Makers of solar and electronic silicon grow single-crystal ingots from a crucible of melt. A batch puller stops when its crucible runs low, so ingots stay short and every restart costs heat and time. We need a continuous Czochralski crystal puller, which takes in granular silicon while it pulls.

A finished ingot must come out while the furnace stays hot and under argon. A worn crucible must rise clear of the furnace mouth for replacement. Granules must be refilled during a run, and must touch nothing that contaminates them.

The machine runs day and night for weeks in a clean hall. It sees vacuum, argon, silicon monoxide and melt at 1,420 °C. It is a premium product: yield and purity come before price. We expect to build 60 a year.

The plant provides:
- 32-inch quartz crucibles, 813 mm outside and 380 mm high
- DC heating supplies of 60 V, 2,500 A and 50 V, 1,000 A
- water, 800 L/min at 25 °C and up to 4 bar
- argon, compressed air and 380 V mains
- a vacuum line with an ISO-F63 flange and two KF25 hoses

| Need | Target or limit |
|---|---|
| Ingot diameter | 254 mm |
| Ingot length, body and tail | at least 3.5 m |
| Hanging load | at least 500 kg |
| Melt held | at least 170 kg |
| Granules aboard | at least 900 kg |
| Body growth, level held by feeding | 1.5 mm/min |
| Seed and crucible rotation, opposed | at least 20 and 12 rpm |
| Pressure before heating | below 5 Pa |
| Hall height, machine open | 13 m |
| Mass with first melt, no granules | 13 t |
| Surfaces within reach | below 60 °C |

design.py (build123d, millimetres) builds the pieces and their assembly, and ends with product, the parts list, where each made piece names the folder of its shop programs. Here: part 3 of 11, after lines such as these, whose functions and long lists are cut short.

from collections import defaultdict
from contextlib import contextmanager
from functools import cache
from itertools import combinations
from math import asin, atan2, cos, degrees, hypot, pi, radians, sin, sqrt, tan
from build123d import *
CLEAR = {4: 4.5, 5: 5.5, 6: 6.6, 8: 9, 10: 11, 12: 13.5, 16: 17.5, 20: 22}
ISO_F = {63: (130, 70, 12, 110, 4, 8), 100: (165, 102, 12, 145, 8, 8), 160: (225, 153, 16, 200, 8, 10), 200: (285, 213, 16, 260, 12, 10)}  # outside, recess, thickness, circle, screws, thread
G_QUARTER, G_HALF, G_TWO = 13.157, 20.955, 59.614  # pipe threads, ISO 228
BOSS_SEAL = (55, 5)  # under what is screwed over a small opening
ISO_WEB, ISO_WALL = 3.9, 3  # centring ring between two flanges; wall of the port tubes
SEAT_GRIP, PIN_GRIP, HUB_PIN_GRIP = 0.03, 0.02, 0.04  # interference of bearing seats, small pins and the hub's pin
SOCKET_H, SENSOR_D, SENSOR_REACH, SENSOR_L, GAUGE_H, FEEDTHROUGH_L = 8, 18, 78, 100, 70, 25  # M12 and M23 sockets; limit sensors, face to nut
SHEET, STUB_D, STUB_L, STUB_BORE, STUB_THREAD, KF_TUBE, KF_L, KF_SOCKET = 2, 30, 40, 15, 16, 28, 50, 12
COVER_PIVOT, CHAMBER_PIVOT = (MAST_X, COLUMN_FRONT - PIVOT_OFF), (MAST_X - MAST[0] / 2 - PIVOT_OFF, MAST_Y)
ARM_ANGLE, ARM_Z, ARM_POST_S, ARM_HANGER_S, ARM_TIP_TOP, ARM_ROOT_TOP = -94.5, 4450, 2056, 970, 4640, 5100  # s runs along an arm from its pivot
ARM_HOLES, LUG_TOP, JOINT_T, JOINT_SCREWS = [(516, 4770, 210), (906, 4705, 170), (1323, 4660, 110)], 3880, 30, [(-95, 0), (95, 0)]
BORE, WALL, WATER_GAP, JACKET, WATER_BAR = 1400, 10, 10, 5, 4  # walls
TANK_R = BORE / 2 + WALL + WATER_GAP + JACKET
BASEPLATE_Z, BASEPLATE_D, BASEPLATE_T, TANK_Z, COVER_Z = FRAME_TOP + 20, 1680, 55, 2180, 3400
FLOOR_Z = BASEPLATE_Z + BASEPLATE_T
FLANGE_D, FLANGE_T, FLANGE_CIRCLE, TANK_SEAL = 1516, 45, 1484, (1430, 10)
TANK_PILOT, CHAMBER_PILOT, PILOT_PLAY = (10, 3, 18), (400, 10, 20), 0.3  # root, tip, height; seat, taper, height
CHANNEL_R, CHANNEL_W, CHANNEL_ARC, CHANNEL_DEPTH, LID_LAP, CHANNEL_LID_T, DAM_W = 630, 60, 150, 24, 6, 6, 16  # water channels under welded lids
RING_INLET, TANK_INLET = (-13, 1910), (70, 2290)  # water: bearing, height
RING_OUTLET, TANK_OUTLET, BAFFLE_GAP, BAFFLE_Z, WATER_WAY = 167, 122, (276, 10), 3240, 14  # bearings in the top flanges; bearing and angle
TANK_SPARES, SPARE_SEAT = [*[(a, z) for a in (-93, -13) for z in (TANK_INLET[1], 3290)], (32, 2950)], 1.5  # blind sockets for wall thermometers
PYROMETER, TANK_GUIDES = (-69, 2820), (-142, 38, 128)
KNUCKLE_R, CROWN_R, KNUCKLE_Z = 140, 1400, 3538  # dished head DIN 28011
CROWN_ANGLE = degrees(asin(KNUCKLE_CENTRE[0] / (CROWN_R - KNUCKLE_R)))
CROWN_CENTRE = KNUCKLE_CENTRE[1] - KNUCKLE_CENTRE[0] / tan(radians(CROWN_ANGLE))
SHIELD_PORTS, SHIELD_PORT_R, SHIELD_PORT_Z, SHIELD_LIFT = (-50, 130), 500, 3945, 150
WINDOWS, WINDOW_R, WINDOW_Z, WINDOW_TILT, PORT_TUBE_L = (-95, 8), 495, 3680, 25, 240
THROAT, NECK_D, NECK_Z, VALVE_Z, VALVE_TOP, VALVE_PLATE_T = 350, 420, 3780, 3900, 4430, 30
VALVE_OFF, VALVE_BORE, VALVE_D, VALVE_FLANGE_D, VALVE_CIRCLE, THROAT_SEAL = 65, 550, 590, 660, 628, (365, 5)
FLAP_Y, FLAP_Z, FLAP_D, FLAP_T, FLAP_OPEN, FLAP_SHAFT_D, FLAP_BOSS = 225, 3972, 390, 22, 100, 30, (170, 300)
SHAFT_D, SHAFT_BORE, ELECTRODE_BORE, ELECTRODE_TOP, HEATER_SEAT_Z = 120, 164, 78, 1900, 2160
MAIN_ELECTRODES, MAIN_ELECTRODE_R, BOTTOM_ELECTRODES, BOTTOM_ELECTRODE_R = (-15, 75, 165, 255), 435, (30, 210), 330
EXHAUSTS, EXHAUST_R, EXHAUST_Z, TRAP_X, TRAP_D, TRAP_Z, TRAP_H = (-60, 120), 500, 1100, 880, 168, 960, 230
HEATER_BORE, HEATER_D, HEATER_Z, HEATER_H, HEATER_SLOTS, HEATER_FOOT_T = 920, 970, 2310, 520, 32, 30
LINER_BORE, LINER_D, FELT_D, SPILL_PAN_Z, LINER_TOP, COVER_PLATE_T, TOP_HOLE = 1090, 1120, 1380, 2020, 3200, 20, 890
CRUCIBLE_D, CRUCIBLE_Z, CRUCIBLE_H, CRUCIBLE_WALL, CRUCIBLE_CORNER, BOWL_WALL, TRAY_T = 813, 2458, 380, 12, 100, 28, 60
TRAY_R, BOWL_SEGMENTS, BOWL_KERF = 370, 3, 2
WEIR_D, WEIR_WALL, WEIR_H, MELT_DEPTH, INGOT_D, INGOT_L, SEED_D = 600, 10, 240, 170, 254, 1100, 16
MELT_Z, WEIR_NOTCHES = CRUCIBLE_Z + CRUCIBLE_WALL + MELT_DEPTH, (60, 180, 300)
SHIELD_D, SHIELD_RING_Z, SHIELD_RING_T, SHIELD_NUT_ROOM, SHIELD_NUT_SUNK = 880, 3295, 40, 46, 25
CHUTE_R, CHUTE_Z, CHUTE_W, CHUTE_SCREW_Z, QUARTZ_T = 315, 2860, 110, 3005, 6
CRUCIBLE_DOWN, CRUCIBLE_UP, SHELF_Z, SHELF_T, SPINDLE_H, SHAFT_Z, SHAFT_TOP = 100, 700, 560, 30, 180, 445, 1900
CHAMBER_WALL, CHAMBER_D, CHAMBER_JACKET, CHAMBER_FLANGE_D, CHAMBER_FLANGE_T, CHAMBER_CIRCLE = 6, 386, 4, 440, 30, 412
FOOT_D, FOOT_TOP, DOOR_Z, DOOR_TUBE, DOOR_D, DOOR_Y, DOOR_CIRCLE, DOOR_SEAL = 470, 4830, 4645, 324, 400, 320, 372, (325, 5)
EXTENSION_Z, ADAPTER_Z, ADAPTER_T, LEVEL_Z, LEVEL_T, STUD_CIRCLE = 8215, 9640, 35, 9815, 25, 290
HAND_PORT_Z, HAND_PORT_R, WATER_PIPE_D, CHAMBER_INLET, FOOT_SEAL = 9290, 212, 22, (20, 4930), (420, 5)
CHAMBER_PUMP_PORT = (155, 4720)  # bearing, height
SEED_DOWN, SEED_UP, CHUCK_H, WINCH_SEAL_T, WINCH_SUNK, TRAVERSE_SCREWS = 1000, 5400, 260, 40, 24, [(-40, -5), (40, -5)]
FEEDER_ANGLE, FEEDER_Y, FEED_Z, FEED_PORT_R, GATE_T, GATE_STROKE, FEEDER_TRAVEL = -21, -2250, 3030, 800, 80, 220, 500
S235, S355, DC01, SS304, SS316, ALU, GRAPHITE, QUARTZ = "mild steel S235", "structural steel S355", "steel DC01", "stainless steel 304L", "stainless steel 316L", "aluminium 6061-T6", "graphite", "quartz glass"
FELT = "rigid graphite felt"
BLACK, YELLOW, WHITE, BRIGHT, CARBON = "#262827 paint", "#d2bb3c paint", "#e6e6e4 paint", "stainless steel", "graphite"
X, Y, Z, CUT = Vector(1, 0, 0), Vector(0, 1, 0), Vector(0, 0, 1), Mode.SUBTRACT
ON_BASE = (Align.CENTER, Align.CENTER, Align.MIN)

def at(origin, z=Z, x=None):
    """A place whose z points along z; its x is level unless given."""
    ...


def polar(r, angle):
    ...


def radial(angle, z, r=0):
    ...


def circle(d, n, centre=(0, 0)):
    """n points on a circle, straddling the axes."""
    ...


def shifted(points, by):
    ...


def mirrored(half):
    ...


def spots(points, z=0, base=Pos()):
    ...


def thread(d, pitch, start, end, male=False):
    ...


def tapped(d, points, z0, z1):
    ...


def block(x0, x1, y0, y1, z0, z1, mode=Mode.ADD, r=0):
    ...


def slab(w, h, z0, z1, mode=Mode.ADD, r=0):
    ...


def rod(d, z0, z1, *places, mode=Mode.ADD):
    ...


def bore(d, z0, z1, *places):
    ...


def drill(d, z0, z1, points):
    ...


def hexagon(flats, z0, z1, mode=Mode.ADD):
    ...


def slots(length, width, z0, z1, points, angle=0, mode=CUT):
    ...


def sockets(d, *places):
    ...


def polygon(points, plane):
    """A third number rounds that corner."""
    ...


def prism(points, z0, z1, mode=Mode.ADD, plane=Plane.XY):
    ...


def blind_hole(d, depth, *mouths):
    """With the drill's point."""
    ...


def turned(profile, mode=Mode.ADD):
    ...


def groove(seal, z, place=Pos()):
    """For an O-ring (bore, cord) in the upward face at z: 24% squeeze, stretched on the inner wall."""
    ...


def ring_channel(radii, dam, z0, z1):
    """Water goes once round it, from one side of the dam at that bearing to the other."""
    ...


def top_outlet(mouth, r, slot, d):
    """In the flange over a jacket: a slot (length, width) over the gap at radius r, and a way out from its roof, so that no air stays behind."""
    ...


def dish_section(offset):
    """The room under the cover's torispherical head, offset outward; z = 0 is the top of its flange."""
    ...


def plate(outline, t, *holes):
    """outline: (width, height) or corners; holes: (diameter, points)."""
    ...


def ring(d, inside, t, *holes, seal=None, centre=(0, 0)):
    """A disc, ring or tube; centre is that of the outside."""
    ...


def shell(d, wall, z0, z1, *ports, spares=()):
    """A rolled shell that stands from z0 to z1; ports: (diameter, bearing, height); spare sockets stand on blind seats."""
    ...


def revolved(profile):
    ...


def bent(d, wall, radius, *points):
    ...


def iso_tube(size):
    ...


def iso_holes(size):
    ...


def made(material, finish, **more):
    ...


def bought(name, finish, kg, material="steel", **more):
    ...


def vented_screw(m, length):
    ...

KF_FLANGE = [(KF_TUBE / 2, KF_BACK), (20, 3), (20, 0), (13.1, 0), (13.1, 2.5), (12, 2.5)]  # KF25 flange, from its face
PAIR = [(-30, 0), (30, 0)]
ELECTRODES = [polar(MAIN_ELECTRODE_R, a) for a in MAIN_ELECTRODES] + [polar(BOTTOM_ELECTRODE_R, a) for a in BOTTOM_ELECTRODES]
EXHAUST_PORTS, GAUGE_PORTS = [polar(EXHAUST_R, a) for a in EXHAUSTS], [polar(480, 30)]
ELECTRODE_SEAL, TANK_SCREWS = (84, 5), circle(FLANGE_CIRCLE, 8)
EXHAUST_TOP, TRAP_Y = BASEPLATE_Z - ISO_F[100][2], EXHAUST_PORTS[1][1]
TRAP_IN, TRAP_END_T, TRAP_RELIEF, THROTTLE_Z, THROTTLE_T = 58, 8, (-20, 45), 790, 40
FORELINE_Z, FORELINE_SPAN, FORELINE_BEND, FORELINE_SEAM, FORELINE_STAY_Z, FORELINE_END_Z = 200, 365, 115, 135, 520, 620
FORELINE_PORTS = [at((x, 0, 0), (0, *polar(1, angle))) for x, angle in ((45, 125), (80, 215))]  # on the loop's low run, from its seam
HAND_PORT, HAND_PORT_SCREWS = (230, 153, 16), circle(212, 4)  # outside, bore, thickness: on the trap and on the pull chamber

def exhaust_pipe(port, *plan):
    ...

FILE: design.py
@made(SS304, BRIGHT)
def make_front_exhaust_pipe():
    return exhaust_pipe(EXHAUST_PORTS[0], (TRAP_X, 30), (TRAP_X, TRAP_Y - TRAP_IN))


@made(SS304, BRIGHT)
def make_rear_exhaust_pipe():
    return exhaust_pipe(EXHAUST_PORTS[1], (TRAP_X - TRAP_IN, TRAP_Y))


EXHAUST_JACKET_D, EXHAUST_JACKET_L, EXHAUST_LIP, EXHAUST_STUBS = 122, 400, 8, [(45, 30), (0, 378)]  # water in and out: bearing, height
EXHAUST_JACKETS = [Pos(*port, EXHAUST_TOP - EXHAUST_JACKET_L) * Rot(0, 0, a) for port, a in zip(EXHAUST_PORTS, (-90, 45))]


@made(SS304, BRIGHT)
def make_exhaust_jacket():
    """Its lip is welded to the pipe and its top to the flange, so the water wets the flange behind its seal."""
    r, pipe = EXHAUST_JACKET_D / 2, iso_tube(100) / 2
    with BuildPart() as p:
        turned([(pipe, 0), (r, 0), (r, EXHAUST_JACKET_L), (r - ISO_WALL, EXHAUST_JACKET_L), (r - ISO_WALL, EXHAUST_LIP), (pipe, EXHAUST_LIP)])
        bore(STUB_D, 0, r, *[radial(*stub) for stub in EXHAUST_STUBS])
    return p.part


@made(SS304, BRIGHT)
def make_trap_shell():
    return shell(TRAP_D, 4, TRAP_Z, TRAP_Z + TRAP_H - HAND_PORT[2], *[(iso_tube(100), a, EXHAUST_Z) for a in (180, 270)])


@made(SS304, BRIGHT)
def make_trap_lid():
    """Comes off after a run, to empty the trap and brush out both pipes."""
    return ring(HAND_PORT[0], STUB_D, TRAP_END_T, (G_HALF, [TRAP_RELIEF]), (CLEAR[8], HAND_PORT_SCREWS))  # G1/2


GAUGE_PIPE = (-430, 330)  # run along y, rise


@made(SS304, BRIGHT)
def make_gauge_pipe():
    return bent(STUB_D, 3, 60, (0, 0, 0), (0, 0, 70), (0, GAUGE_PIPE[0], GAUGE_PIPE[1] - 60), (0, *GAUGE_PIPE))


@bought("dial vacuum gauge 160, 0 to 1000 mbar, G1/2 below", BLACK, 1.1, threads=[thread(G_HALF, 1.814, (0, 0, 0), (0, 0, -14), True)])
def make_exhaust_gauge():
    dial = at((0, 0, 118), X)
    with BuildPart() as p:
        rod(G_HALF, -14, 0)
        hexagon(27, 0, 45)
        rod(160, -22, 22, dial)
        rod(168, 14, 28, dial)
        bore(150, 24, 28, dial)
        bore(5, -14, 30)
    return p.part


@made(SS304, BRIGHT)
def make_trap_floor():
    return ring(TRAP_D, iso_tube(63), TRAP_END_T)


THROTTLE_SOCKETS = at((0, 150, -20), -Z), Pos(0, 150, 60)


@bought("motorised throttle and stop valve ISO-F63 with pressure controller, CANopen, 24 V 20 W", BRIGHT, 4, SS304, threads=tapped(8, iso_holes(63), 0, THROTTLE_T))
def make_throttle_valve():
    with BuildPart() as p:
        rod(ISO_F[63][0], 0, THROTTLE_T)
        block(-15, 15, 0, 80, 5, 35)
        block(-40, 40, 80, 190, -20, 60, r=8)
        sockets(12, *THROTTLE_SOCKETS)
        bore(ISO_F[63][1], 0, THROTTLE_T)
        block(-2, 2, -36, 36, 4, 36)  # vane, open
        drill(8, 0, THROTTLE_T, iso_holes(63))
    return p.part


FORELINE_TOP = THROTTLE_Z - THROTTLE_T - 2 * ISO_WEB - ISO_F[63][2]


@made(SS304, BRIGHT)
def make_foreline():
    return bent(iso_tube(63), ISO_WALL, FORELINE_BEND, (0, 0, 0), (0, 0, FORELINE_Z - FORELINE_TOP), (FORELINE_SEAM, 0, FORELINE_Z - FORELINE_TOP))


@made(SS304, BLACK, inside=BRIGHT)
def make_foreline_loop():
    """Rises again to the flange of the plant's pump line."""
    run = FORELINE_SPAN - FORELINE_SEAM
    tube = bent(iso_tube(63), ISO_WALL, FORELINE_BEND, (run, 0, FORELINE_END_Z - FORELINE_Z), (run, 0, 0), (0, 0, 0))
    with BuildPart() as p:
        add(tube)
        bore(STUB_D, 0, iso_tube(63), *FORELINE_PORTS)
    loop = p.part
    loop.bend_list = tube.bend_list
    return loop


def tank_pilot(z, play=0):
    """A tapered rim round the bore, which centres the section above as it is lowered."""
    (root, tip, h), r = TANK_PILOT, BORE / 2
    return [(r, z), (r + root + play, z), (r + tip + play, z + h + play), (r, z + h + play)]


@made(SS304, WHITE, inside=BRIGHT)
def make_plain_tank_flange():
    with BuildPart() as p:
        add(ring(FLANGE_D, BORE, FLANGE_T, (CLEAR[16], TANK_SCREWS)))
        turned(tank_pilot(0, PILOT_PLAY), CUT)
    return p.part


FLANGE_OUTLET, FLANGE_SLOT, GAP_R = radial(RING_OUTLET, 19, FLANGE_D / 2), (30, 9), BORE / 2 + WALL + WATER_GAP / 2


@made(SS304, WHITE, inside=BRIGHT)
def make_grooved_tank_flange():
    with BuildPart() as p:
        add(ring(FLANGE_D, BORE, FLANGE_T, (16, TANK_SCREWS), seal=TANK_SEAL))
        turned(tank_pilot(FLANGE_T))
        top_outlet(FLANGE_OUTLET, GAP_R, FLANGE_SLOT, WATER_WAY)
    return p.part


TANK_PORTS = [(iso_tube(200), FEEDER_ANGLE - 90, FEED_Z), (60, *PYROMETER)]


@made(SS316, BRIGHT)
def make_ring_shell():
    return shell(BORE + 2 * WALL, WALL, FLOOR_Z + FLANGE_T, TANK_Z - FLANGE_T)


@made(SS304, WHITE)
def make_ring_jacket():
    return shell(2 * TANK_R, JACKET, FLOOR_Z + FLANGE_T, TANK_Z - FLANGE_T, (STUB_D, *RING_INLET))


@made(SS316, BRIGHT)
def make_tank_shell():
    return shell(BORE + 2 * WALL, WALL, TANK_Z + FLANGE_T, COVER_Z - FLANGE_T, *TANK_PORTS)


@made(SS304, WHITE)
def make_tank_jacket():
    return shell(2 * TANK_R, JACKET, TANK_Z + FLANGE_T, COVER_Z - FLANGE_T, *TANK_PORTS, (STUB_D, *TANK_INLET), spares=TANK_SPARES)


@made(SS304, BRIGHT)
def make_tank_baffle():
    """The jacket is drawn tight over it. Water must go round to its gap, across from the inlet, and back under the top flange."""
    with BuildPart() as p:
        with BuildSketch(Plane.XZ), Locations((GAP_R, 0)):
            Rectangle(WATER_GAP, WATER_GAP)
        revolve(axis=Axis.Z, revolution_arc=360 - BAFFLE_GAP[1])
    return p.part


PYROMETER_SCREWS, PYROMETER_SEAL = [(-62, 0), (62, 0)], (55, 5)


def oval(z0, z1):
    with BuildSketch(Plane.XY.offset(z0)) as outline:
        SlotOverall(190, 90)
    extrude(outline.sketch, z1 - z0)


@made(SS304, BRIGHT)
def make_pyrometer_port():
    with BuildPart() as p:
        rod(60, 0, 32)
        oval(32, 46)
        bore(36, 0, 46)
        groove(PYROMETER_SEAL, 46)
        drill(8, 32, 46, PYROMETER_SCREWS)
    return p.part


@made(SS304, BRIGHT)
def make_pyrometer_bezel():
    with BuildPart() as p:
        oval(0, 12)
        bore(SENSOR_D, 0, 12)  # M18 x 1
        drill(CLEAR[8], 0, 12, PYROMETER_SCREWS)
    return p.part


@bought("vacuum-tight pyrometer head M18 with quartz window and bonded seal, 650 to 1800 C, with cable, 24 V", BRIGHT, 0.08, SS304, threads=[thread(SENSOR_D, 1, (0, 0, 0), (0, 0, -11), True)])
def make_pyrometer():
    with BuildPart() as p:
        rod(SENSOR_D, -11, 25)
        hexagon(24, 0, 6)
        bore(12, -11, -8)
    return p.part


@made(SS304, BRIGHT)
def make_tank_guide():
    return plate([(0, 0), (30, 0), (30, 150), (18, 150), (1, 95), (1, FLANGE_T + 10), (0, FLANGE_T)], 40)


# ======== Hot zone

ELECTRODE_H, POST_H = ELECTRODE_TOP - FLOOR_Z - 8, HEATER_SEAT_Z - ELECTRODE_TOP


SLEEVE = [(ELECTRODE_BORE / 2 - 0.1, -27), (ELECTRODE_BORE / 2 - 0.1, 0), (52, 0), (52, 8)]
ELECTRODE = [(26, -200), (27, -199), (27, -110), (29, -110), (30, -109), (30, 0), (52, 0), (52, 20), (40, 20), (40, ELECTRODE_H), (21, ELECTRODE_H), (21, ELECTRODE_H + 47), (18, ELECTRODE_H + 50)]
SLEEVE_SECTION = [(30.1, -27), *SLEEVE, (30.1, 8)]
ELECTRODE_SECTION = [(0, ELECTRODE[0][1]), *ELECTRODE, (0, ELECTRODE[-1][1])]
ELECTRODE_WAY, DIP_HEAD_H, DIP_TUBE_L = (18, ELECTRODE_H + 180), 22, 245  # the water way's bore and depth
ELECTRODE_END, CABLE_FLAT, CABLE_FLAT_L, CABLE_THREAD = ELECTRODE[0][1], 14, 64, 27  # the flat takes the collar of a hollow terminal M27 x 2
WATER_MOUTH, CABLE_SEAT, DIP_PORT = at((-12, 0, ELECTRODE_END), -Z), radial(0, ELECTRODE_END + 35, CABLE_FLAT), Pos(0, 0, DIP_HEAD_H)
QUARTZ_SLEEVE = (116, 106)  # outside, bore
CABLE_BEARINGS = (78, 90, 97, 152, 90, 138)
ELECTRODE_PLACES = [Pos(*p, FLOOR_Z + 8) * Rot(0, 0, a) for p, a in zip(ELECTRODES, CABLE_BEARINGS)]


@made("PTFE", "white plastic")
def make_electrode_sleeve():
    """One from each side of the baseplate. The upper flange lies between two O-rings, so the nut need press it with only 5 kN."""
    with BuildPart() as p:
        turned(SLEEVE_SECTION)
        groove(ELECTRODE_SEAL, SLEEVE_SECTION[-1][1])
    return p.part


@made("copper OFHC", "copper", threads=[thread(60, 2, (0, 0, -62), (0, 0, -110), True), thread(42, 4.5, (0, 0, ELECTRODE_H), (0, 0, ELECTRODE_H + 50), True)])
def make_electrode():
    """The cooled cable's hollow terminal is screwed down on a flat on its side, and takes both the current and the water."""
    with BuildPart() as p:
        turned(ELECTRODE_SECTION)
        block(CABLE_FLAT, 30, -30, 30, ELECTRODE_END, ELECTRODE_END + CABLE_FLAT_L, CUT)
        blind_hole(*ELECTRODE_WAY, WATER_MOUTH)
        bore(G_HALF, -STUB_THREAD, 0, WATER_MOUTH)  # G1/2
        bore(CABLE_THREAD, -CABLE_FLAT, 0, CABLE_SEAT)
        bore(WATER_WAY, WATER_MOUTH.position.X - CABLE_FLAT, 0, CABLE_SEAT)
    return p.part


@bought("dip tube fitting G1/2, port G1/4, tube 12 x 245", "brass", 0.16, "brass CW617N", threads=[thread(G_HALF, 1.814, (0, 0, 0), (0, 0, -13), True)])
def make_dip_tube():
    """Between hose and cable, the water passes through the tube, the electrode's head and the room round the tube."""
    with BuildPart() as p:
        hexagon(24, 0, DIP_HEAD_H)
        rod(G_HALF, -13, 0)
        rod(12, -DIP_TUBE_L, 0)
        bore(10, -DIP_TUBE_L, DIP_HEAD_H)
        bore(G_QUARTER, -11, 0, DIP_PORT)
    return p.part


@bought("wrap-round insulating boot for a bushing terminal, slit and buttoned, 1 kV", "black rubber", 0.2, "silicone rubber")
def make_terminal_boot():
    """Grips the lower sleeve's flange, and covers nut, shank, cable terminal and hose nut."""
    top, foot, t = -BASEPLATE_T - 8, ELECTRODE_END - DIP_HEAD_H - 25, 3
    inside = [(27.5, foot), (27.5, -125), (51.5, -96), (51.5, top)]
    with BuildPart() as p:
        turned([(0, foot - t), *[(r + t, z - t) for r, z in inside[:-1]], (inside[-1][0] + t, top), (0, top)])
        rod(50, -CABLE_FLAT, 45, CABLE_SEAT)
        turned([(0, foot), *inside, (0, top)], CUT)
        bore(50 - 2 * t, -CABLE_FLAT, 45 - t, CABLE_SEAT)
        bore(39, 0, 45, CABLE_SEAT)
        bore(18, 0, ELECTRODE_END - foot + t, WATER_MOUTH)
    return p.part


@made(QUARTZ, "white glass")
def make_quartz_sleeve():
    """Stands round electrode and post up to the spill pan's top, and keeps felt and pan off them."""
    return ring(*QUARTZ_SLEEVE, LINER_Z - FLOOR_Z)


@made("brass C360", "brass", threads=[thread(60, 2, (0, 0, 0), (0, 0, 22))])
def make_electrode_nut():
    with BuildPart() as p:
        hexagon(80, 0, 22)
        bore(60, 0, 22)
    return p.part


HEATER_POST = [(21, 0), (40, 0), (40, POST_H), (0, POST_H), (0, 58), (21, 58)]


@made(GRAPHITE, CARBON, threads=[thread(42, 4.5, (0, 0, 0), (0, 0, 58)), thread(20, 2.5, (0, 0, POST_H), (0, 0, POST_H - 24))])
def make_heater_post():
    with BuildPart() as p:
        turned(HEATER_POST)
        bore(20, POST_H - 24, POST_H)
    return p.part


HEATER_FLAT, HEATER_FLAT_H, HEATER_FOOT_W, HEATER_BOLTS = HEATER_D / 2 - 4, 95, 84, [(0, 25), (0, 67)]
HEATER_SLOT_W, HEATER_BRIDGE, HEATER_PAD = 8, 55, 105  # a slot stops short by a bridge, or over a foot by a pad
HEATER_CUTS = [(k * 180 / HEATER_SLOTS, -HEATER_BRIDGE if k % 2 else HEATER_BRIDGE if 2 * k % HEATER_SLOTS else HEATER_PAD) for k in range(2 * HEATER_SLOTS)]  # bearing, lower end


@made(GRAPHITE, CARBON)
def make_heater_foot():
    a, top = HEATER_FLAT - MAIN_ELECTRODE_R, HEATER_Z - HEATER_SEAT_Z
    tip = top + HEATER_FLAT_H - 5
    with BuildPart() as p:
        prism([(-42, 0), (a + HEATER_FOOT_T, 0), (a + HEATER_FOOT_T, tip), (a, tip), (a, HEATER_FOOT_T, 10.5), (-42, HEATER_FOOT_T)], -HEATER_FOOT_W / 2, HEATER_FOOT_W / 2, plane=Plane.XZ)
        bore(CLEAR[20], 0, HEATER_FOOT_T)
        bore(CLEAR[20], 0, HEATER_FOOT_T, *spots(HEATER_BOLTS, 0, at((a, 0, top), X)))
    return p.part


@made(GRAPHITE, CARBON, threads=[thread(20, 2.5, (0, 0, -25), (0, 0, -50), True)])
def make_heater_bolt():
    with BuildPart() as p:
        rod(20, -50, 0)
        hexagon(32, 0, 14)
    return p.part


HEATER_HOLES = [q for k in range(4) for q in spots(HEATER_BOLTS, 0, radial(90 * k, 0, HEATER_FLAT))]


@made(GRAPHITE, CARBON, threads=[thread(20, 2.5, q.position, (q * Pos(0, 0, -21)).position) for q in HEATER_HOLES])
def make_side_heater():
    """Four meanders of 16 legs lie in parallel between the feet: with feet and posts 24 milliohm hot, so 150 kW at 60 V."""
    with BuildPart() as p:
        rod(HEATER_D, 0, HEATER_H)
        bore(HEATER_BORE, 0, HEATER_H)
        with Locations(*[Rot(0, 0, a) * Pos(HEATER_BORE / 2, 0, z) for a, z in HEATER_CUTS]):
            Box(100, HEATER_SLOT_W, HEATER_H, align=ON_BASE, mode=CUT)
        with PolarLocations(HEATER_FLAT + 10, 4):
            Box(20, 140, HEATER_FLAT_H, align=ON_BASE, mode=CUT)
        bore(20, -30, 0, *HEATER_HOLES)
    return p.part


BOTTOM_HEATER_R, TRACK_W, TRACK_GAP, TRACK_CORNER, TRACKS = (85, 375), 22, 9, 4, 9  # tracks to each side of the middle
BOTTOM_HEATER = [(BOTTOM_HEATER_R[0], 0), (BOTTOM_HEATER_R[1], 0), (BOTTOM_HEATER_R[1], HEATER_FOOT_T), (BOTTOM_HEATER_R[0], HEATER_FOOT_T)]


def bottom_heater_slots():
    """(x0, x1, y0, y1): a spine, and across it slots from the spine and from the rim in turn."""
    (hole, rim), half, pitch = BOTTOM_HEATER_R, TRACK_GAP / 2, TRACK_W + TRACK_GAP
    spine = (TRACKS - 1) * pitch + half - 1
    yield -spine, spine, -half, half
    for k in range(-TRACKS, TRACKS + 1):
        x = k * pitch
        start, reach = (round(sqrt(max(r ** 2 - x ** 2, (TRACK_W + half) ** 2))) for r in (hole + TRACK_W, rim - TRACK_W))
        for span in ((start, rim + pitch), (-rim - pitch, -start)) if k % 2 else ((-reach, reach),):
            yield x - half, x + half, *span


@made(GRAPHITE, CARBON)
def make_bottom_heater():
    """Two serpentine paths run from foot to foot round the shaft: with the posts 50 milliohm hot, so 50 kW at 50 V."""
    with BuildPart() as p:
        turned(BOTTOM_HEATER)
        for slot in bottom_heater_slots():
            block(*slot, 0, HEATER_FOOT_T, CUT, TRACK_CORNER)
        drill(CLEAR[20], 0, HEATER_FOOT_T, [(-BOTTOM_ELECTRODE_R, 0), (BOTTOM_ELECTRODE_R, 0)])
    return p.part


@bought("rigid graphite felt disc 1380 x 205, purified, 2200 C", CARBON, 51, FELT)
def make_bottom_felt():
    return ring(FELT_D, 160, SPILL_PAN_Z - FLOOR_Z, (QUARTZ_SLEEVE[0] + 2, ELECTRODES), (100, EXHAUST_PORTS), (24, GAUGE_PORTS))


PAN_FLOOR, PAN_H, PAN_SLEEVE_HOLE = 15, 110, QUARTZ_SLEEVE[0] + 4
SPILL_PAN = [(75, 0), (580, 0), (580, PAN_H + 10), (LINER_D / 2 + 0.5, PAN_H + 10), (LINER_D / 2 + 0.5, PAN_H), (75, PAN_H)]


@made(GRAPHITE, CARBON)
def make_spill_pan():
    """Collars keep spilt melt from the openings."""
    with BuildPart() as p:
        turned(SPILL_PAN)
        with BuildSketch(Plane.XY.offset(PAN_FLOOR)) as room:
            Circle(LINER_BORE / 2)
            Circle(90, mode=CUT)
            with Locations(*EXHAUST_PORTS):
                Circle(62.5, mode=CUT)
            with Locations(*ELECTRODES):
                Circle(PAN_SLEEVE_HOLE / 2 + 12, mode=CUT)
            fillet([v for v in room.vertices() for port in EXHAUST_PORTS if abs(hypot(v.X, v.Y) - LINER_BORE / 2) < 0.01 and hypot(v.X - port[0], v.Y - port[1]) < 63], 12)
        extrude(amount=PAN_H, mode=CUT)
        drill(100, 0, PAN_H, EXHAUST_PORTS)
        drill(PAN_SLEEVE_HOLE, 0, PAN_H, ELECTRODES)
    return p.part


LINER_Z, LINER_PORTS = SPILL_PAN_Z + PAN_H, [(150, FEEDER_ANGLE - 90, FEED_Z), (30, *PYROMETER)]


@made(GRAPHITE, CARBON)
def make_guard_tube():
    return shell(LINER_D, (LINER_D - LINER_BORE) / 2, LINER_Z, LINER_TOP, *LINER_PORTS)


@bought("rigid graphite felt cylinder 1380 x 1164 x 1180, purified, 2200 C", CARBON, 91, FELT)
def make_side_felt():
    return shell(FELT_D, 108, SPILL_PAN_Z, LINER_TOP, *LINER_PORTS)


@made(GRAPHITE, CARBON)
def make_cover_plate():
    return ring(FELT_D, TOP_HOLE, COVER_PLATE_T)


@bought("rigid graphite felt ring 1380 x 890 x 75, purified, 2200 C", CARBON, 12, FELT)
def make_top_felt():
    return ring(FELT_D, TOP_HOLE, SHIELD_RING_Z - LINER_TOP - COVER_PLATE_T)


TRAY_Z = CRUCIBLE_Z - BOWL_WALL - TRAY_T
PEDESTAL_H = TRAY_Z - SHAFT_TOP


@made(GRAPHITE, CARBON, threads=[thread(64, 6, (0, 0, 0), (0, 0, 80)), thread(90, 6, (0, 0, PEDESTAL_H), (0, 0, PEDESTAL_H + 45), True)])
def make_pedestal():
    return revolved([(32, 0), (68, 0), (68, PEDESTAL_H), (45, PEDESTAL_H), (45, PEDESTAL_H + 45), (0, PEDESTAL_H + 45), (0, 80), (32, 80)])


@made(GRAPHITE, CARBON, threads=[thread(90, 6, (0, 0, 0), (0, 0, TRAY_T - 12))])
def make_crucible_tray():
    return revolved([(45, 0), (120, 0), (TRAY_R, 35), (TRAY_R, TRAY_T), (200.5, TRAY_T), (200.5, TRAY_T - 12), (45, TRAY_T - 12)])


BOWL_R = CRUCIBLE_D / 2 + 1.5
BOWL = [(0, -10), (200, -10), (200, 0), (BOWL_R + BOWL_WALL, 0, 60), (BOWL_R + BOWL_WALL, CRUCIBLE_H), (BOWL_R, CRUCIBLE_H), (BOWL_R, BOWL_WALL, CRUCIBLE_CORNER), (0, BOWL_WALL)]
BOWL_CUTS = [radial(side * (90 + 180 / BOWL_SEGMENTS), 0, -BOWL_KERF / 2) for side in (-1, 1)]


@made(GRAPHITE, CARBON)
def make_support_bowl():
    """One of three segments, which part as the graphite shrinks on the cooling crucible."""
    with BuildPart() as p:
        turned(BOWL)
        for saw in BOWL_CUTS:
            split(bisect_by=Plane(saw), keep=Keep.BOTTOM)
    return p.part

@bought("arc-fused quartz crucible 32 inch, 813 x 380", "white glass", 34, QUARTZ)
def make_crucible():
    r, w = CRUCIBLE_D / 2, CRUCIBLE_WALL
    return revolved([(0, 0), (r, 0, CRUCIBLE_CORNER), (r, CRUCIBLE_H), (r - w, CRUCIBLE_H), (r - w, w, CRUCIBLE_CORNER - w), (0, w)])


@made(QUARTZ, "white glass")
def make_weir():
    return shell(WEIR_D, WEIR_WALL, 0, WEIR_H, *[(40, a, 0) for a in WEIR_NOTCHES])


@bought("silicon charge, molten", "#f08a24 paint", 190, "silicon", prop=True)
def make_melt():
    r = CRUCIBLE_D / 2 - CRUCIBLE_WALL - 0.5
    with BuildPart() as p:
        turned([(0, 0), (r, 0, CRUCIBLE_CORNER - CRUCIBLE_WALL + 2), (r, MELT_DEPTH), (0, MELT_DEPTH)])
        add(shell(WEIR_D + 1, WEIR_WALL + 1, 0, WEIR_H, *[(39, a, 0) for a in WEIR_NOTCHES]), mode=CUT)
    return p.part


SEED_SOCKET, SEED_PIN = 50, at((SEED_D / 2, 0, 30), Y)


@bought("silicon seed with its growing 254 mm crystal", "#7d8087 paint", 90, "silicon", prop=True)
def make_crystal():
    r, top = INGOT_D / 2, INGOT_L
    with BuildPart() as p:
        turned([(0, 0), (r, 0), (r, top - 380, 30), (3, top - 280), (3, top - 150), (SEED_D / 2, top - 130), (SEED_D / 2, top), (0, top)])
        bore(6, -20, 20, Pos(0, 0, top - SEED_SOCKET) * SEED_PIN)
    return p.part


CHUCK_PROFILE = [(SEED_D / 2 + 0.05, 0), (14, 0), (25, 20), (25, CHUCK_H - 25), (10, CHUCK_H), (0, CHUCK_H), (0, SEED_SOCKET), (SEED_D / 2 + 0.05, SEED_SOCKET)]


@made("molybdenum", "steel")
def make_seed_chuck():
    """A cross pin lies in the seed's notch. Its weight keeps the cable taut."""
    with BuildPart() as p:
        turned(CHUCK_PROFILE)
        bore(6, -25, 25, SEED_PIN)
        bore(10, CHUCK_H - 25, CHUCK_H)  # M10 for the cable's swaged end
    return p.part


@bought("molybdenum oversize dowel pin 6 x 40", "steel", 0.011, "molybdenum")
def make_seed_pin():
    return ring(6 + PIN_GRIP, 0, 40)


SHIELD_Z, SHIELD_WAIST = MELT_Z + 30, CHUTE_R + 5
CHUTE_SEAT = (CHUTE_R, CHUTE_R + 15, -60, 60, CHUTE_SCREW_Z - SHIELD_Z - 45, CHUTE_SCREW_Z - SHIELD_Z + 27)
CHUTE_SCREWS = spots(PAIR, 0, radial(0, CHUTE_SCREW_Z - SHIELD_Z, CHUTE_R))
SHIELD_COLLAR, SHIELD_LIP, SHIELD_WALL, SHIELD_SKIN = LINER_TOP - SHIELD_Z, SHIELD_RING_Z + SHIELD_RING_T - SHIELD_Z, 8, 6
SHIELD_TOP, SHIELD_MOUTH_R, SHIELD_ROOM_R = SHIELD_LIP + 18, 165, SHIELD_D / 2 - SHIELD_WALL
# The room for the felt, from its floor up: in the outer shell, and behind the inner one
SHIELD_ROOM = [(242, SHIELD_WALL), (257, 177), (294, 266), (294, 360), (312, 373), (312, 413), (SHIELD_ROOM_R, SHIELD_COLLAR + 3)]
SHIELD_BACK = [(SHIELD_MOUTH_R + SHIELD_SKIN, SHIELD_WALL), (SHIELD_MOUTH_R + SHIELD_SKIN, 30), (261, 250), (270, 385), (374, SHIELD_TOP - SHIELD_SKIN)]


@made(GRAPHITE, CARBON)
def make_heat_shield():
    """The outer shell. Its collar fills the top of the hot zone, so the argon goes down round the crystal and over the melt."""
    r = SHIELD_D / 2
    with BuildPart() as p:
        turned([(SHIELD_MOUTH_R, 0), (250, 0), (265, 175), (SHIELD_WAIST, 305), (SHIELD_WAIST, 410), (r, SHIELD_COLLAR), (r, SHIELD_LIP), (r + 25, SHIELD_LIP), (r + 25, SHIELD_TOP),
                (SHIELD_ROOM_R, SHIELD_TOP), *SHIELD_ROOM[::-1], (SHIELD_MOUTH_R, SHIELD_WALL)])
        block(*CHUTE_SEAT, CUT)
        bore(8, -16, 0, *CHUTE_SCREWS)
    return p.part


@bought("rigid graphite felt cone 862 x 344 x 669, purified, 2200 C", CARBON, 13, FELT)
def make_shield_felt():
    return revolved([*shifted([*SHIELD_ROOM, (SHIELD_ROOM_R, SHIELD_BACK[-1][1])], (-1, 0)), *shifted(SHIELD_BACK[::-1], (1, 0))])


@made(GRAPHITE, CARBON)
def make_inner_shield():
    """Stands on the outer shell's floor and shuts the felt in; it stays cool enough to shade the crystal."""
    r, under = SHIELD_BACK[-1]
    return revolved([*SHIELD_BACK, (SHIELD_ROOM_R - 1, under), (SHIELD_ROOM_R - 1, SHIELD_TOP), (r - 4, SHIELD_TOP), *shifted(SHIELD_BACK[-2::-1], (-SHIELD_SKIN, 0))])


SHIELD_RING = [(SHIELD_D / 2 + 1, 0), (550, 0), (550, SHIELD_RING_T), (SHIELD_D / 2 + 1, SHIELD_RING_T)]


@made(GRAPHITE, CARBON)
def make_shield_ring():
    """Lowered, it closes on the top felt, which hides it from the heater."""
    rods = [polar(SHIELD_PORT_R, a) for a in SHIELD_PORTS]
    with BuildPart() as p:
        turned(SHIELD_RING)
        drill(CLEAR[20], 0, SHIELD_RING_T, rods)
        drill(SHIELD_NUT_ROOM, 0, SHIELD_NUT_SUNK, rods)
    return p.part


CHUTE_MOUTH, CHUTE_RUN, CHUTE_RISE, CHUTE_DROP = 30, 26, 115, 285  # the rising crucible passes round the whole drop box


@made(QUARTZ, "clear")
def make_chute_back():
    return plate(mirrored([(CHUTE_W / 2, -CHUTE_DROP), (CHUTE_W / 2, 25)]), QUARTZ_T, (CLEAR[8], PAIR))


@made(QUARTZ, "clear")
def make_chute_cheek():
    return plate([(0, 0), (CHUTE_MOUTH, 0), (CHUTE_MOUTH + CHUTE_RUN, CHUTE_RISE), (0, CHUTE_RISE)], QUARTZ_T)


@made(QUARTZ, "clear")
def make_chute_floor():
    return plate((CHUTE_W, hypot(CHUTE_RUN, CHUTE_RISE)), QUARTZ_T)


@bought("molybdenum cap screw M8x20, vented", "steel", 0.017, "molybdenum", threads=[thread(8, 1.25, (0, 0, 0), (0, 0, -20), True)])
def make_chute_screw():
    return vented_screw(8, 20)


# ======== Cover and isolation valve

DOME_Z, DOME_SKIN = COVER_Z + FLANGE_T, WALL + WATER_GAP + JACKET
WINDOW_PLACES = [Rot(0, 0, a) * Pos(WINDOW_R, 0, WINDOW_Z) * Rot(0, WINDOW_TILT, 0) for a in WINDOWS]
SHIELD_TUBE_Z = SHIELD_PORT_Z - ISO_F[63][2] - PORT_TUBE_L
SHIELD_PLACES = [Rot(0, 0, a) * Pos(SHIELD_PORT_R, 0, 0) for a in SHIELD_PORTS]
COVER_INLET, COVER_RISER, *HANDLE_FEET = [(a, 3475) for a in (25, -128, -35, -61)]
COVER_ARM = Pos(*COVER_PIVOT) * Rot(0, 0, ARM_ANGLE)
ARM_FEET = COVER_ARM * Pos(ARM_POST_S, 0), COVER_ARM * Pos(ARM_HANGER_S, 0) * Rot(0, 0, 12)  # the rear one is turned clear of the flap's swivel
POST_SPOT, HANGER_SPOT = (foot.position for foot in ARM_FEET)
LUG_T, FRONT_LUG_FOOT, REAR_LUG_FOOT, LUG_STEP_Z, LUG_HEEL_Z, LUG_TAIL_Z = 30, (280, 615), (280, 615), 3705, 3712, 3812  # the feet go through both crowns, from radius to radius


def lug_foot(foot, z0, z1, toward=X, mode=CUT):
    slots(foot[1] - foot[0], LUG_T, z0 - DOME_Z, z1 - DOME_Z, [toward.normalized() * sum(foot) / 2], X.get_signed_angle(toward, Z), mode)


def dome(inner, outer, stubs=()):
    """A spherical crown on its knuckle and skirt; ports and lugs stay off the knuckle."""
    r, h = polar(2 * CROWN_R, 90 - CROWN_ANGLE)
    crown = shifted([(0, 0), (r, h), (0, h)], (0, CROWN_CENTRE))
    rim = dish_section(outer) - dish_section(inner) - polygon(crown, Plane.XZ)
    with BuildPart() as p:
        with Locations(at((0, 0, CROWN_CENTRE), X, -Z)):
            Sphere(CROWN_R + outer)
            Sphere(CROWN_R + inner, mode=CUT)
        turned(crown, Mode.INTERSECT)
        bore(NECK_D, 0, 500)
        revolve(rim, Axis.Z)
        bore(iso_tube(63), -50, 150, *[Pos(0, 0, -DOME_Z) * q for q in WINDOW_PLACES])
        bore(iso_tube(63), 0, 500, *SHIELD_PLACES)
        lug_foot(FRONT_LUG_FOOT, DOME_Z, LUG_TOP, POST_SPOT)
        lug_foot(REAR_LUG_FOOT, DOME_Z, LUG_TOP, HANGER_SPOT)
        for depth, angle, z in stubs:
            bore(STUB_D, TANK_R - depth, BORE, radial(angle, z - DOME_Z))
    return p.part


@made(SS316, BRIGHT)
def make_inner_dome():
    return dome(0, WALL)


@made(SS304, WHITE)
def make_outer_dome():
    return dome(DOME_SKIN - JACKET, DOME_SKIN, [(WALL, *COVER_INLET), (WALL, *COVER_RISER), *[(SPARE_SEAT, *s) for s in HANDLE_FEET]])


@made(SS304, BRIGHT)
def make_cover_handle():
    first, second = ([(*polar(r, angle), z - DOME_Z) for r in (TANK_R - SPARE_SEAT, TANK_R + 70)] for angle, z in HANDLE_FEET)
    return bent(22, 2, 33, *first, *second[::-1])


OUTLET_RISE = 340
OUTLET_END = at((0, OUTLET_RISE + 45, -35), Y - 2 * Z)


@made(SS304, BRIGHT)
def make_cover_outlet_pipe():
    """Carries the relief valve of the cooling water."""
    return bent(STUB_D, 2.5, 45, (0, 0, 0), (0, 0, 55), (0, OUTLET_RISE, 55), tuple(OUTLET_END.position))


NECK_PORT_Z, CROWN_Z = 3846, 3808  # the crown is the highest point of the water gap
NECK_INLETS = [radial(a, NECK_PORT_Z - NECK_Z, NECK_D / 2) for a in (20, 200)]  # argon
COVER_OUTLET, CROWN_WAY = (radial(COVER_RISER[0], z - NECK_Z, NECK_D / 2) for z in (NECK_PORT_Z, CROWN_Z))  # water


@made(SS316, WHITE, inside=BRIGHT)
def make_cover_neck():
    """The cover's water, and any air or steam, leaves the crown through its wall; the flange is welded over the upright way."""
    h = VALVE_Z - VALVE_PLATE_T - NECK_Z
    with BuildPart() as p:
        add(ring(NECK_D, THROAT, h))
        bore(10, -40, 0, *NECK_INLETS)
        blind_hole(12, h - CROWN_WAY.position.Z + 6, Pos(*polar(NECK_D / 2 - STUB_THREAD, COVER_RISER[0]), h))
        bore(10, -STUB_THREAD, 0, CROWN_WAY)
        bore(G_HALF, -STUB_THREAD, 0, *NECK_INLETS, COVER_OUTLET)  # G1/2
    return p.part


VALVE_SCREWS = [(x, VALVE_OFF + y) for x, y in (polar(VALVE_CIRCLE / 2, 45 * k) for k in range(8))]


@made(SS304, WHITE, inside=BRIGHT)
def make_neck_flange():
    return ring(VALVE_FLANGE_D, THROAT, VALVE_PLATE_T, (12, VALVE_SCREWS), seal=THROAT_SEAL, centre=(0, VALVE_OFF))


@made(SS304, WHITE, inside=BRIGHT)
def make_port_tube():
    return ring(iso_tube(63), ISO_F[63][1], PORT_TUBE_L)


VIEWPORT_T, VIEWPORT_SEAT = 26, 10


def viewport(size, view, hole):
    d, recess = ISO_F[size][:2]
    with BuildPart() as p:
        rod(d, 0, VIEWPORT_T)
        bore(recess, 0, 4.5)
        bore(view, 0, VIEWPORT_T)
        bore(view + 13, VIEWPORT_SEAT, 22)
        drill(hole, 0, VIEWPORT_T, iso_holes(size))
    return p.part


@bought("vacuum viewport ISO-F63, gold-coated quartz", BRIGHT, 1.8, SS304, threads=tapped(8, iso_holes(63), 0, VIEWPORT_T))
def make_viewport_frame():
    return viewport(63, 64, 8)


@bought("vacuum viewport ISO-F63, gold-coated quartz", "clear", 0.1, "glass")
def make_viewport_glass():
    return ring(74, 0, 12)


def dome_lug(foot, *outline):
    """A radial plate set through both domes and welded to each, so that they carry the cover as one; it ends flush inside."""
    with BuildPart() as p:
        lug_foot(foot, DOME_Z, LUG_TOP, mode=Mode.ADD)
        if max(outline)[0] > foot[1] + LUG_T:
            block(sum(foot) / 2, max(outline)[0], -LUG_T / 2, LUG_T / 2, LUG_STEP_Z - DOME_Z, LUG_TOP - DOME_Z)
        side_view = [(foot[0] - 1, DOME_Z), (foot[1] + 1, DOME_Z), *outline, (foot[0] - 1, LUG_TAIL_Z)]
        prism(shifted(side_view, (0, -DOME_Z)), -LUG_T, LUG_T, Mode.INTERSECT, Plane.XZ)
        extrude(dish_section(0), LUG_T, both=True, mode=CUT)
    return p.part


@made(SS304, WHITE)
def make_front_cover_lug():
    tip = POST_SPOT.length + 50
    return dome_lug(FRONT_LUG_FOOT, (715, LUG_STEP_Z), (tip, LUG_TOP - 20), (tip, LUG_TOP), (560, LUG_TOP), (425, LUG_TAIL_Z))


@made(SS304, WHITE)
def make_rear_cover_lug():
    return dome_lug(REAR_LUG_FOOT, (REAR_LUG_FOOT[1] + 1, LUG_HEEL_Z), (REAR_LUG_FOOT[1] - LUG_T / 2, LUG_HEEL_Z), (HANGER_SPOT.length + 50, LUG_TOP), (HANGER_SPOT.length - 50, LUG_TOP), (380, LUG_TAIL_Z))


@made(SS304, BRIGHT)
def make_tapped_pad():
    return plate((230, 100), JOINT_T, (20, JOINT_SCREWS))


SHIELD_DRIVE = "motorised linear vacuum feedthrough ISO-F63, bellows sealed, stroke 150, 1.5 kN, stepper 24 V with brake"
SHIELD_ROD_END, SHIELD_SOCKET = SHIELD_RING_Z + SHIELD_RING_T - SHIELD_PORT_Z - ISO_WEB, radial(-35, 70, 100)


@bought(SHIELD_DRIVE, BLACK, 14, "aluminium and steel", threads=tapped(8, iso_holes(63), 0, 24))
def make_shield_lift_case():
    with BuildPart() as p:
        turned([(0, 0), (65, 0), (65, 40), (100, 40), (100, 370, 12), (45, 370), (45, 410), (0, 410)])
        bore(ISO_F[63][1], 0, 4.5)
        sockets(12, SHIELD_SOCKET)
        bore(28.1, 0, 100)
        bore(50.1, 100, 140 + SHIELD_LIFT)
        drill(8, 0, 24, iso_holes(63))
    return p.part


@bought(SHIELD_DRIVE, BRIGHT, 3, SS316, threads=[thread(20, 2.5, (0, 0, SHIELD_ROD_END), (0, 0, SHIELD_ROD_END - 34), True)])
def make_shield_lift_rod():
    return revolved([(0, SHIELD_ROD_END - 34), (10, SHIELD_ROD_END - 34), (10, SHIELD_ROD_END), (14, SHIELD_ROD_END), (14, 100), (25, 100), (25, 140), (0, 140)])


VALVE_FLOOR, VALVE_H = VALVE_Z + VALVE_PLATE_T, VALVE_TOP - VALVE_Z - 2 * VALVE_PLATE_T
VALVE_GAUGE, VALVE_OUTLET = (100, 4250), (70, 4378)
SEAT_CHANNEL, SEAT_CHANNEL_H, SEAT_DAM, SEAT_LID = (200, 232), 18, -136, (472, 392, 4)  # radii, roof, bearing; outside, bore, thickness
SEAT_INLET, SEAT_WAY = Pos(0, VALVE_OFF) * radial(-145, VALVE_PLATE_T / 2, VALVE_FLANGE_D / 2), (12, 80)
SEAT_RISERS = shifted([polar(VALVE_D / 2 - 7.5, a) for a in (-100, -104, -108)], (0, VALVE_OFF))


@made(SS316, WHITE, inside=BRIGHT)
def make_valve_seat_plate():
    """Water comes in at its rim, goes round beside the flap's seal, and rises into the valve's jacket."""
    with BuildPart() as p:
        add(ring(VALVE_FLANGE_D, THROAT, VALVE_PLATE_T, (CLEAR[12], VALVE_SCREWS), (8, SEAT_RISERS), seal=THROAT_SEAL, centre=(0, VALVE_OFF)))
        add(ring(*SEAT_LID), mode=CUT)
        ring_channel(SEAT_CHANNEL, SEAT_DAM, 0, SEAT_CHANNEL_H)
        blind_hole(*SEAT_WAY, SEAT_INLET)
        bore(G_HALF, -STUB_THREAD, 0, SEAT_INLET)  # G1/2
    return p.part


@made(SS316, BRIGHT)
def make_seat_channel_lid():
    return ring(*SEAT_LID)


def valve_wall(d, wall, stubs=()):
    with BuildPart() as p:
        add(shell(d, wall, VALVE_FLOOR, VALVE_FLOOR + VALVE_H, (KF_TUBE, *VALVE_GAUGE), *[(STUB_D, *s) for s in stubs]))
        bore(60, -d, d, at((0, FLAP_Y - VALVE_OFF, FLAP_Z - VALVE_FLOOR), X))
    return p.part


@made(SS316, BRIGHT)
def make_valve_shell():
    return valve_wall(VALVE_BORE + 16, 8)


@made(SS304, WHITE)
def make_valve_jacket():
    return valve_wall(VALVE_D, 3, [VALVE_OUTLET])


@made(SS304, WHITE, inside=BRIGHT)
def make_valve_top_plate():
    return ring(VALVE_D, CHAMBER_PILOT[0], VALVE_PLATE_T, seal=FOOT_SEAL, centre=(0, VALVE_OFF))


ACTUATOR_SCREWS, BOSS_L, BOSS_W, BOSS_BORE = circle(82, 4), FLAP_BOSS[1] - FLAP_BOSS[0], 76, 45  # both bosses are bored in line after welding


@made(SS304, BRIGHT)
def make_flap_boss():
    with BuildPart() as p:
        rod(60, 0, BOSS_L - 14)
        slab(BOSS_W, BOSS_W, BOSS_L - 14, BOSS_L)
        groove(BOSS_SEAL, BOSS_L)
        bore(BOSS_BORE, 0, BOSS_L)
        drill(8, BOSS_L - 14, BOSS_L, ACTUATOR_SCREWS)
    return p.part


AXLE_D, AXLE_END, AXLE_JOURNAL, FLAP_SQUARE, AXLE_SOCKET = 50, FLAP_BOSS[0] - 0.5, (35, 34), 20, 25  # journal: diameter, length
FLAP_DROP, FLAP_CHANNEL, FLAP_FLOOR, LEVER_W, LEVER_L, HEEL = FLAP_Z - VALVE_FLOOR, (60, 160), 8, 56, 185, (20, 45)  # the heel lands so far behind the axle
FLAP_WAY, FLAP_WAYS, FLAP_PORT_Y = 10, [(16, -8.5), (-16, 8.5)], 110  # each way: where it leaves the axle, and where it lies in it
FLAP_LID, FLAP_PORTS = (2 * (FLAP_CHANNEL[1] + LID_LAP), 2 * (FLAP_CHANNEL[0] - LID_LAP), CHANNEL_LID_T), [(x, FLAP_PORT_Y) for x, _ in FLAP_WAYS]
AXLE_WAYS = [(at((AXLE_END, y, 0), X), AXLE_END - x + FLAP_WAY) for x, y in FLAP_WAYS]  # mouth, depth
AXLE_OUTLETS = [(at((x, -AXLE_D / 2, 0), -Y), AXLE_D / 2 + y) for x, y in FLAP_WAYS]
SWIVEL_PORTS, SWIVEL_FLANGE_T = [at((0, BOSS_W / 2, z), Y) for z in (19, 53)], 8


@bought("flanged two-way water swivel with bush and vacuum seals for a journal 35, ports G1/2", BRIGHT, 3, SS304)
def make_flap_swivel():
    (journal, length), floor = AXLE_JOURNAL, AXLE_END + 0.05 - FLAP_BOSS[1]
    with BuildPart() as p:
        rod(BOSS_BORE - 0.04, floor - length + 1, 0)
        add(plate((BOSS_W, BOSS_W), SWIVEL_FLANGE_T, (CLEAR[8], ACTUATOR_SCREWS)))
        rod(56, 0, 60)
        block(-15, 15, 5, BOSS_W / 2, 0, 69)
        bore(journal + 0.06, floor - length, floor)
        for (_, y), port in zip(FLAP_WAYS, SWIVEL_PORTS):  # its passages
            way = polar(y, -FLAP_OPEN)
            drill(FLAP_WAY, floor, port.position.Z + 3, [way])
            bore(8, way[1] - port.position.Y, 0, port)
            bore(G_HALF, -STUB_THREAD, 0, port)
    return p.part


@made(SS316, BRIGHT)
def make_flap_axle():
    """Drawn shut, along x: two ways lead the water from the swivel to the lever and back."""
    (journal, length), along = AXLE_JOURNAL, at((0, 0, 0), X)
    with BuildPart() as p:
        rod(AXLE_D, -AXLE_END, AXLE_END - length, along)
        rod(journal, 0, AXLE_END, along)
        prism(mirrored([(FLAP_SQUARE / 2, side * FLAP_SQUARE / 2, 2.5) for side in (-1, 1)]), -AXLE_END, AXLE_SOCKET - AXLE_END, CUT, Plane.YZ)
        for mouth, depth in AXLE_WAYS:
            blind_hole(FLAP_WAY, depth, mouth)
        for mouth, depth in AXLE_OUTLETS:
            bore(FLAP_WAY - 1, -depth, 0, mouth)
    return p.part


@made(SS316, BRIGHT)
def make_flap_lever():
    """Drawn shut, and welded all round to axle and flap. Open, the flap leans past dead centre, and its weight holds the heel on the seat plate."""
    a = FLAP_DROP - FLAP_T
    heel = [tuple(Vector(behind, -FLAP_DROP).rotate(Axis.Z, FLAP_OPEN))[:2] for behind in HEEL]
    with BuildPart() as p:
        prism([(0, 0), polar(AXLE_D / 2, 60), *heel, (-45, a, 20), (-LEVER_L, a, 15), (-LEVER_L, -a), (-AXLE_D / 4, -a)], -LEVER_W / 2, LEVER_W / 2, plane=Plane.YZ)
        bore(AXLE_D, -LEVER_W, LEVER_W, at((0, 0, 0), X))
        blind_hole(FLAP_WAY, FLAP_Y - FLAP_PORT_Y + FLAP_WAY, *[at((x, 0, 0), Y) for x, _ in FLAP_PORTS])
        blind_hole(12, a + 7, *[at((x, y - FLAP_Y, -a), -Z) for x, y in FLAP_PORTS])
    return p.part


@made(SS316, BRIGHT)
def make_flap():
    """Water goes round in it under a welded lid; its sealing face is finished after welding."""
    with BuildPart() as p:
        rod(FLAP_D, 0, FLAP_T)
        with Locations((0, 0, FLAP_T - CHANNEL_LID_T)):
            add(ring(*FLAP_LID), mode=CUT)
        ring_channel(FLAP_CHANNEL, 90, FLAP_FLOOR, FLAP_T)
    return p.part


@made(SS316, BRIGHT)
def make_flap_lid():
    return ring(*FLAP_LID, (12, FLAP_PORTS))


FLAP_DRIVE = "pneumatic vane actuator 100 deg, 100 N m at 6 bar, on a rotary vacuum feedthrough with bearings, square shaft end 20, bistable pilot valve 24 V and end switches"
FLAP_SOCKET, FLAP_AIR_PORT = Pos(25, 65, 110), Pos(-5, 65, 110)


@bought(FLAP_DRIVE, "aluminium", 5.3, "aluminium and steel")
def make_flap_actuator_case():
    with BuildPart() as p:
        prism([(-40, -38, 8), (40, -38, 8), (70, 130, 30), (-50, 130, 30)], 0, 110)
        sockets(12, FLAP_SOCKET, FLAP_AIR_PORT)
        rod(BOSS_BORE - 0.04, -BOSS_L, 0)
        bore(FLAP_SHAFT_D + 0.06, -BOSS_L, 15)
        bore(48.1, 14.95, 100.05)
        drill(CLEAR[8], 0, 110, ACTUATOR_SCREWS)
    return p.part


@bought(FLAP_DRIVE, BRIGHT, 1.6, SS304)
def make_flap_actuator_rotor():
    shoulder = AXLE_END - FLAP_BOSS[1]
    with BuildPart() as p:
        slab(FLAP_SQUARE - 0.2, FLAP_SQUARE - 0.2, shoulder - AXLE_SOCKET + 1, shoulder, r=4)
        rod(FLAP_SHAFT_D, shoulder, 15)
        rod(48, 15, 100)
    return p.part


# ======== Pull chamber

FOOT_Z0, TUBE_Z, TUBE_TOP = VALVE_TOP + CHAMBER_FLANGE_T, FOOT_TOP + 50, EXTENSION_Z - CHAMBER_FLANGE_T
EXTENSION = (EXTENSION_Z + CHAMBER_FLANGE_T, ADAPTER_Z - CHAMBER_FLANGE_T)
CHAMBER_SCREWS, DOOR_SCREWS = circle(CHAMBER_CIRCLE, 8), circle(DOOR_CIRCLE, 6)
DOOR_BOLTS = {f"door screw {k}": point for k, point in enumerate(DOOR_SCREWS, 1)}


@made(SS304, WHITE, inside=BRIGHT)
def make_chamber_foot_flange():
    """Its tapered spigot centres the seed cable on the valve."""
    seat, taper, h = CHAMBER_PILOT
    r, rim = seat / 2 - PILOT_PLAY, FOOT_D / 2 + 10
    return revolved([(THROAT / 2, -h), (r - taper, -h), (r, -3), (r, 0), (rim, 0), (rim, CHAMBER_FLANGE_T), (THROAT / 2, CHAMBER_FLANGE_T)])


@made(SS316, WHITE, inside=BRIGHT)
def make_chamber_foot():
    return shell(FOOT_D, 12, FOOT_Z0, FOOT_TOP, (DOOR_TUBE, -90, DOOR_Z), (KF_TUBE, *CHAMBER_PUMP_PORT))


ANGLE_VALVE_SOCKET = at((-30, -100, KF_L), -X)


@bought("motorised vacuum angle valve KF25, soft start, CANopen, 24 V 10 W", "aluminium", 1.1, "aluminium and steel")
def make_chamber_pump_valve():
    """Pumps the pull chamber down to the furnace's pressure before the flap opens; the plant's hose comes from above."""
    with BuildPart() as p:
        for mouth in (Pos(), at((0, KF_L, KF_L), -Y)):
            with Locations(mouth):
                add(revolved([*KF_FLANGE, (12, KF_L - 15), (KF_TUBE / 2, KF_L - 15)]))
        block(-24, 24, -60, 24, KF_L - 24, KF_L + 24)
        block(-30, 30, -130, -60, KF_L - 30, KF_L + 30, r=6)  # drive
        sockets(12, ANGLE_VALVE_SOCKET)
        bore(24, 0, KF_L + 12)
        bore(24, 0, KF_L - 15, mouth)  # up to its disc, shut
    return p.part


@made(SS304, WHITE, inside=BRIGHT)
def make_chamber_shoulder():
    return revolved([(THROAT / 2, 0), (FOOT_D / 2, 0), (FOOT_D / 2, 10), (CHAMBER_D / 2 + 6, 50), (THROAT / 2, 50)])
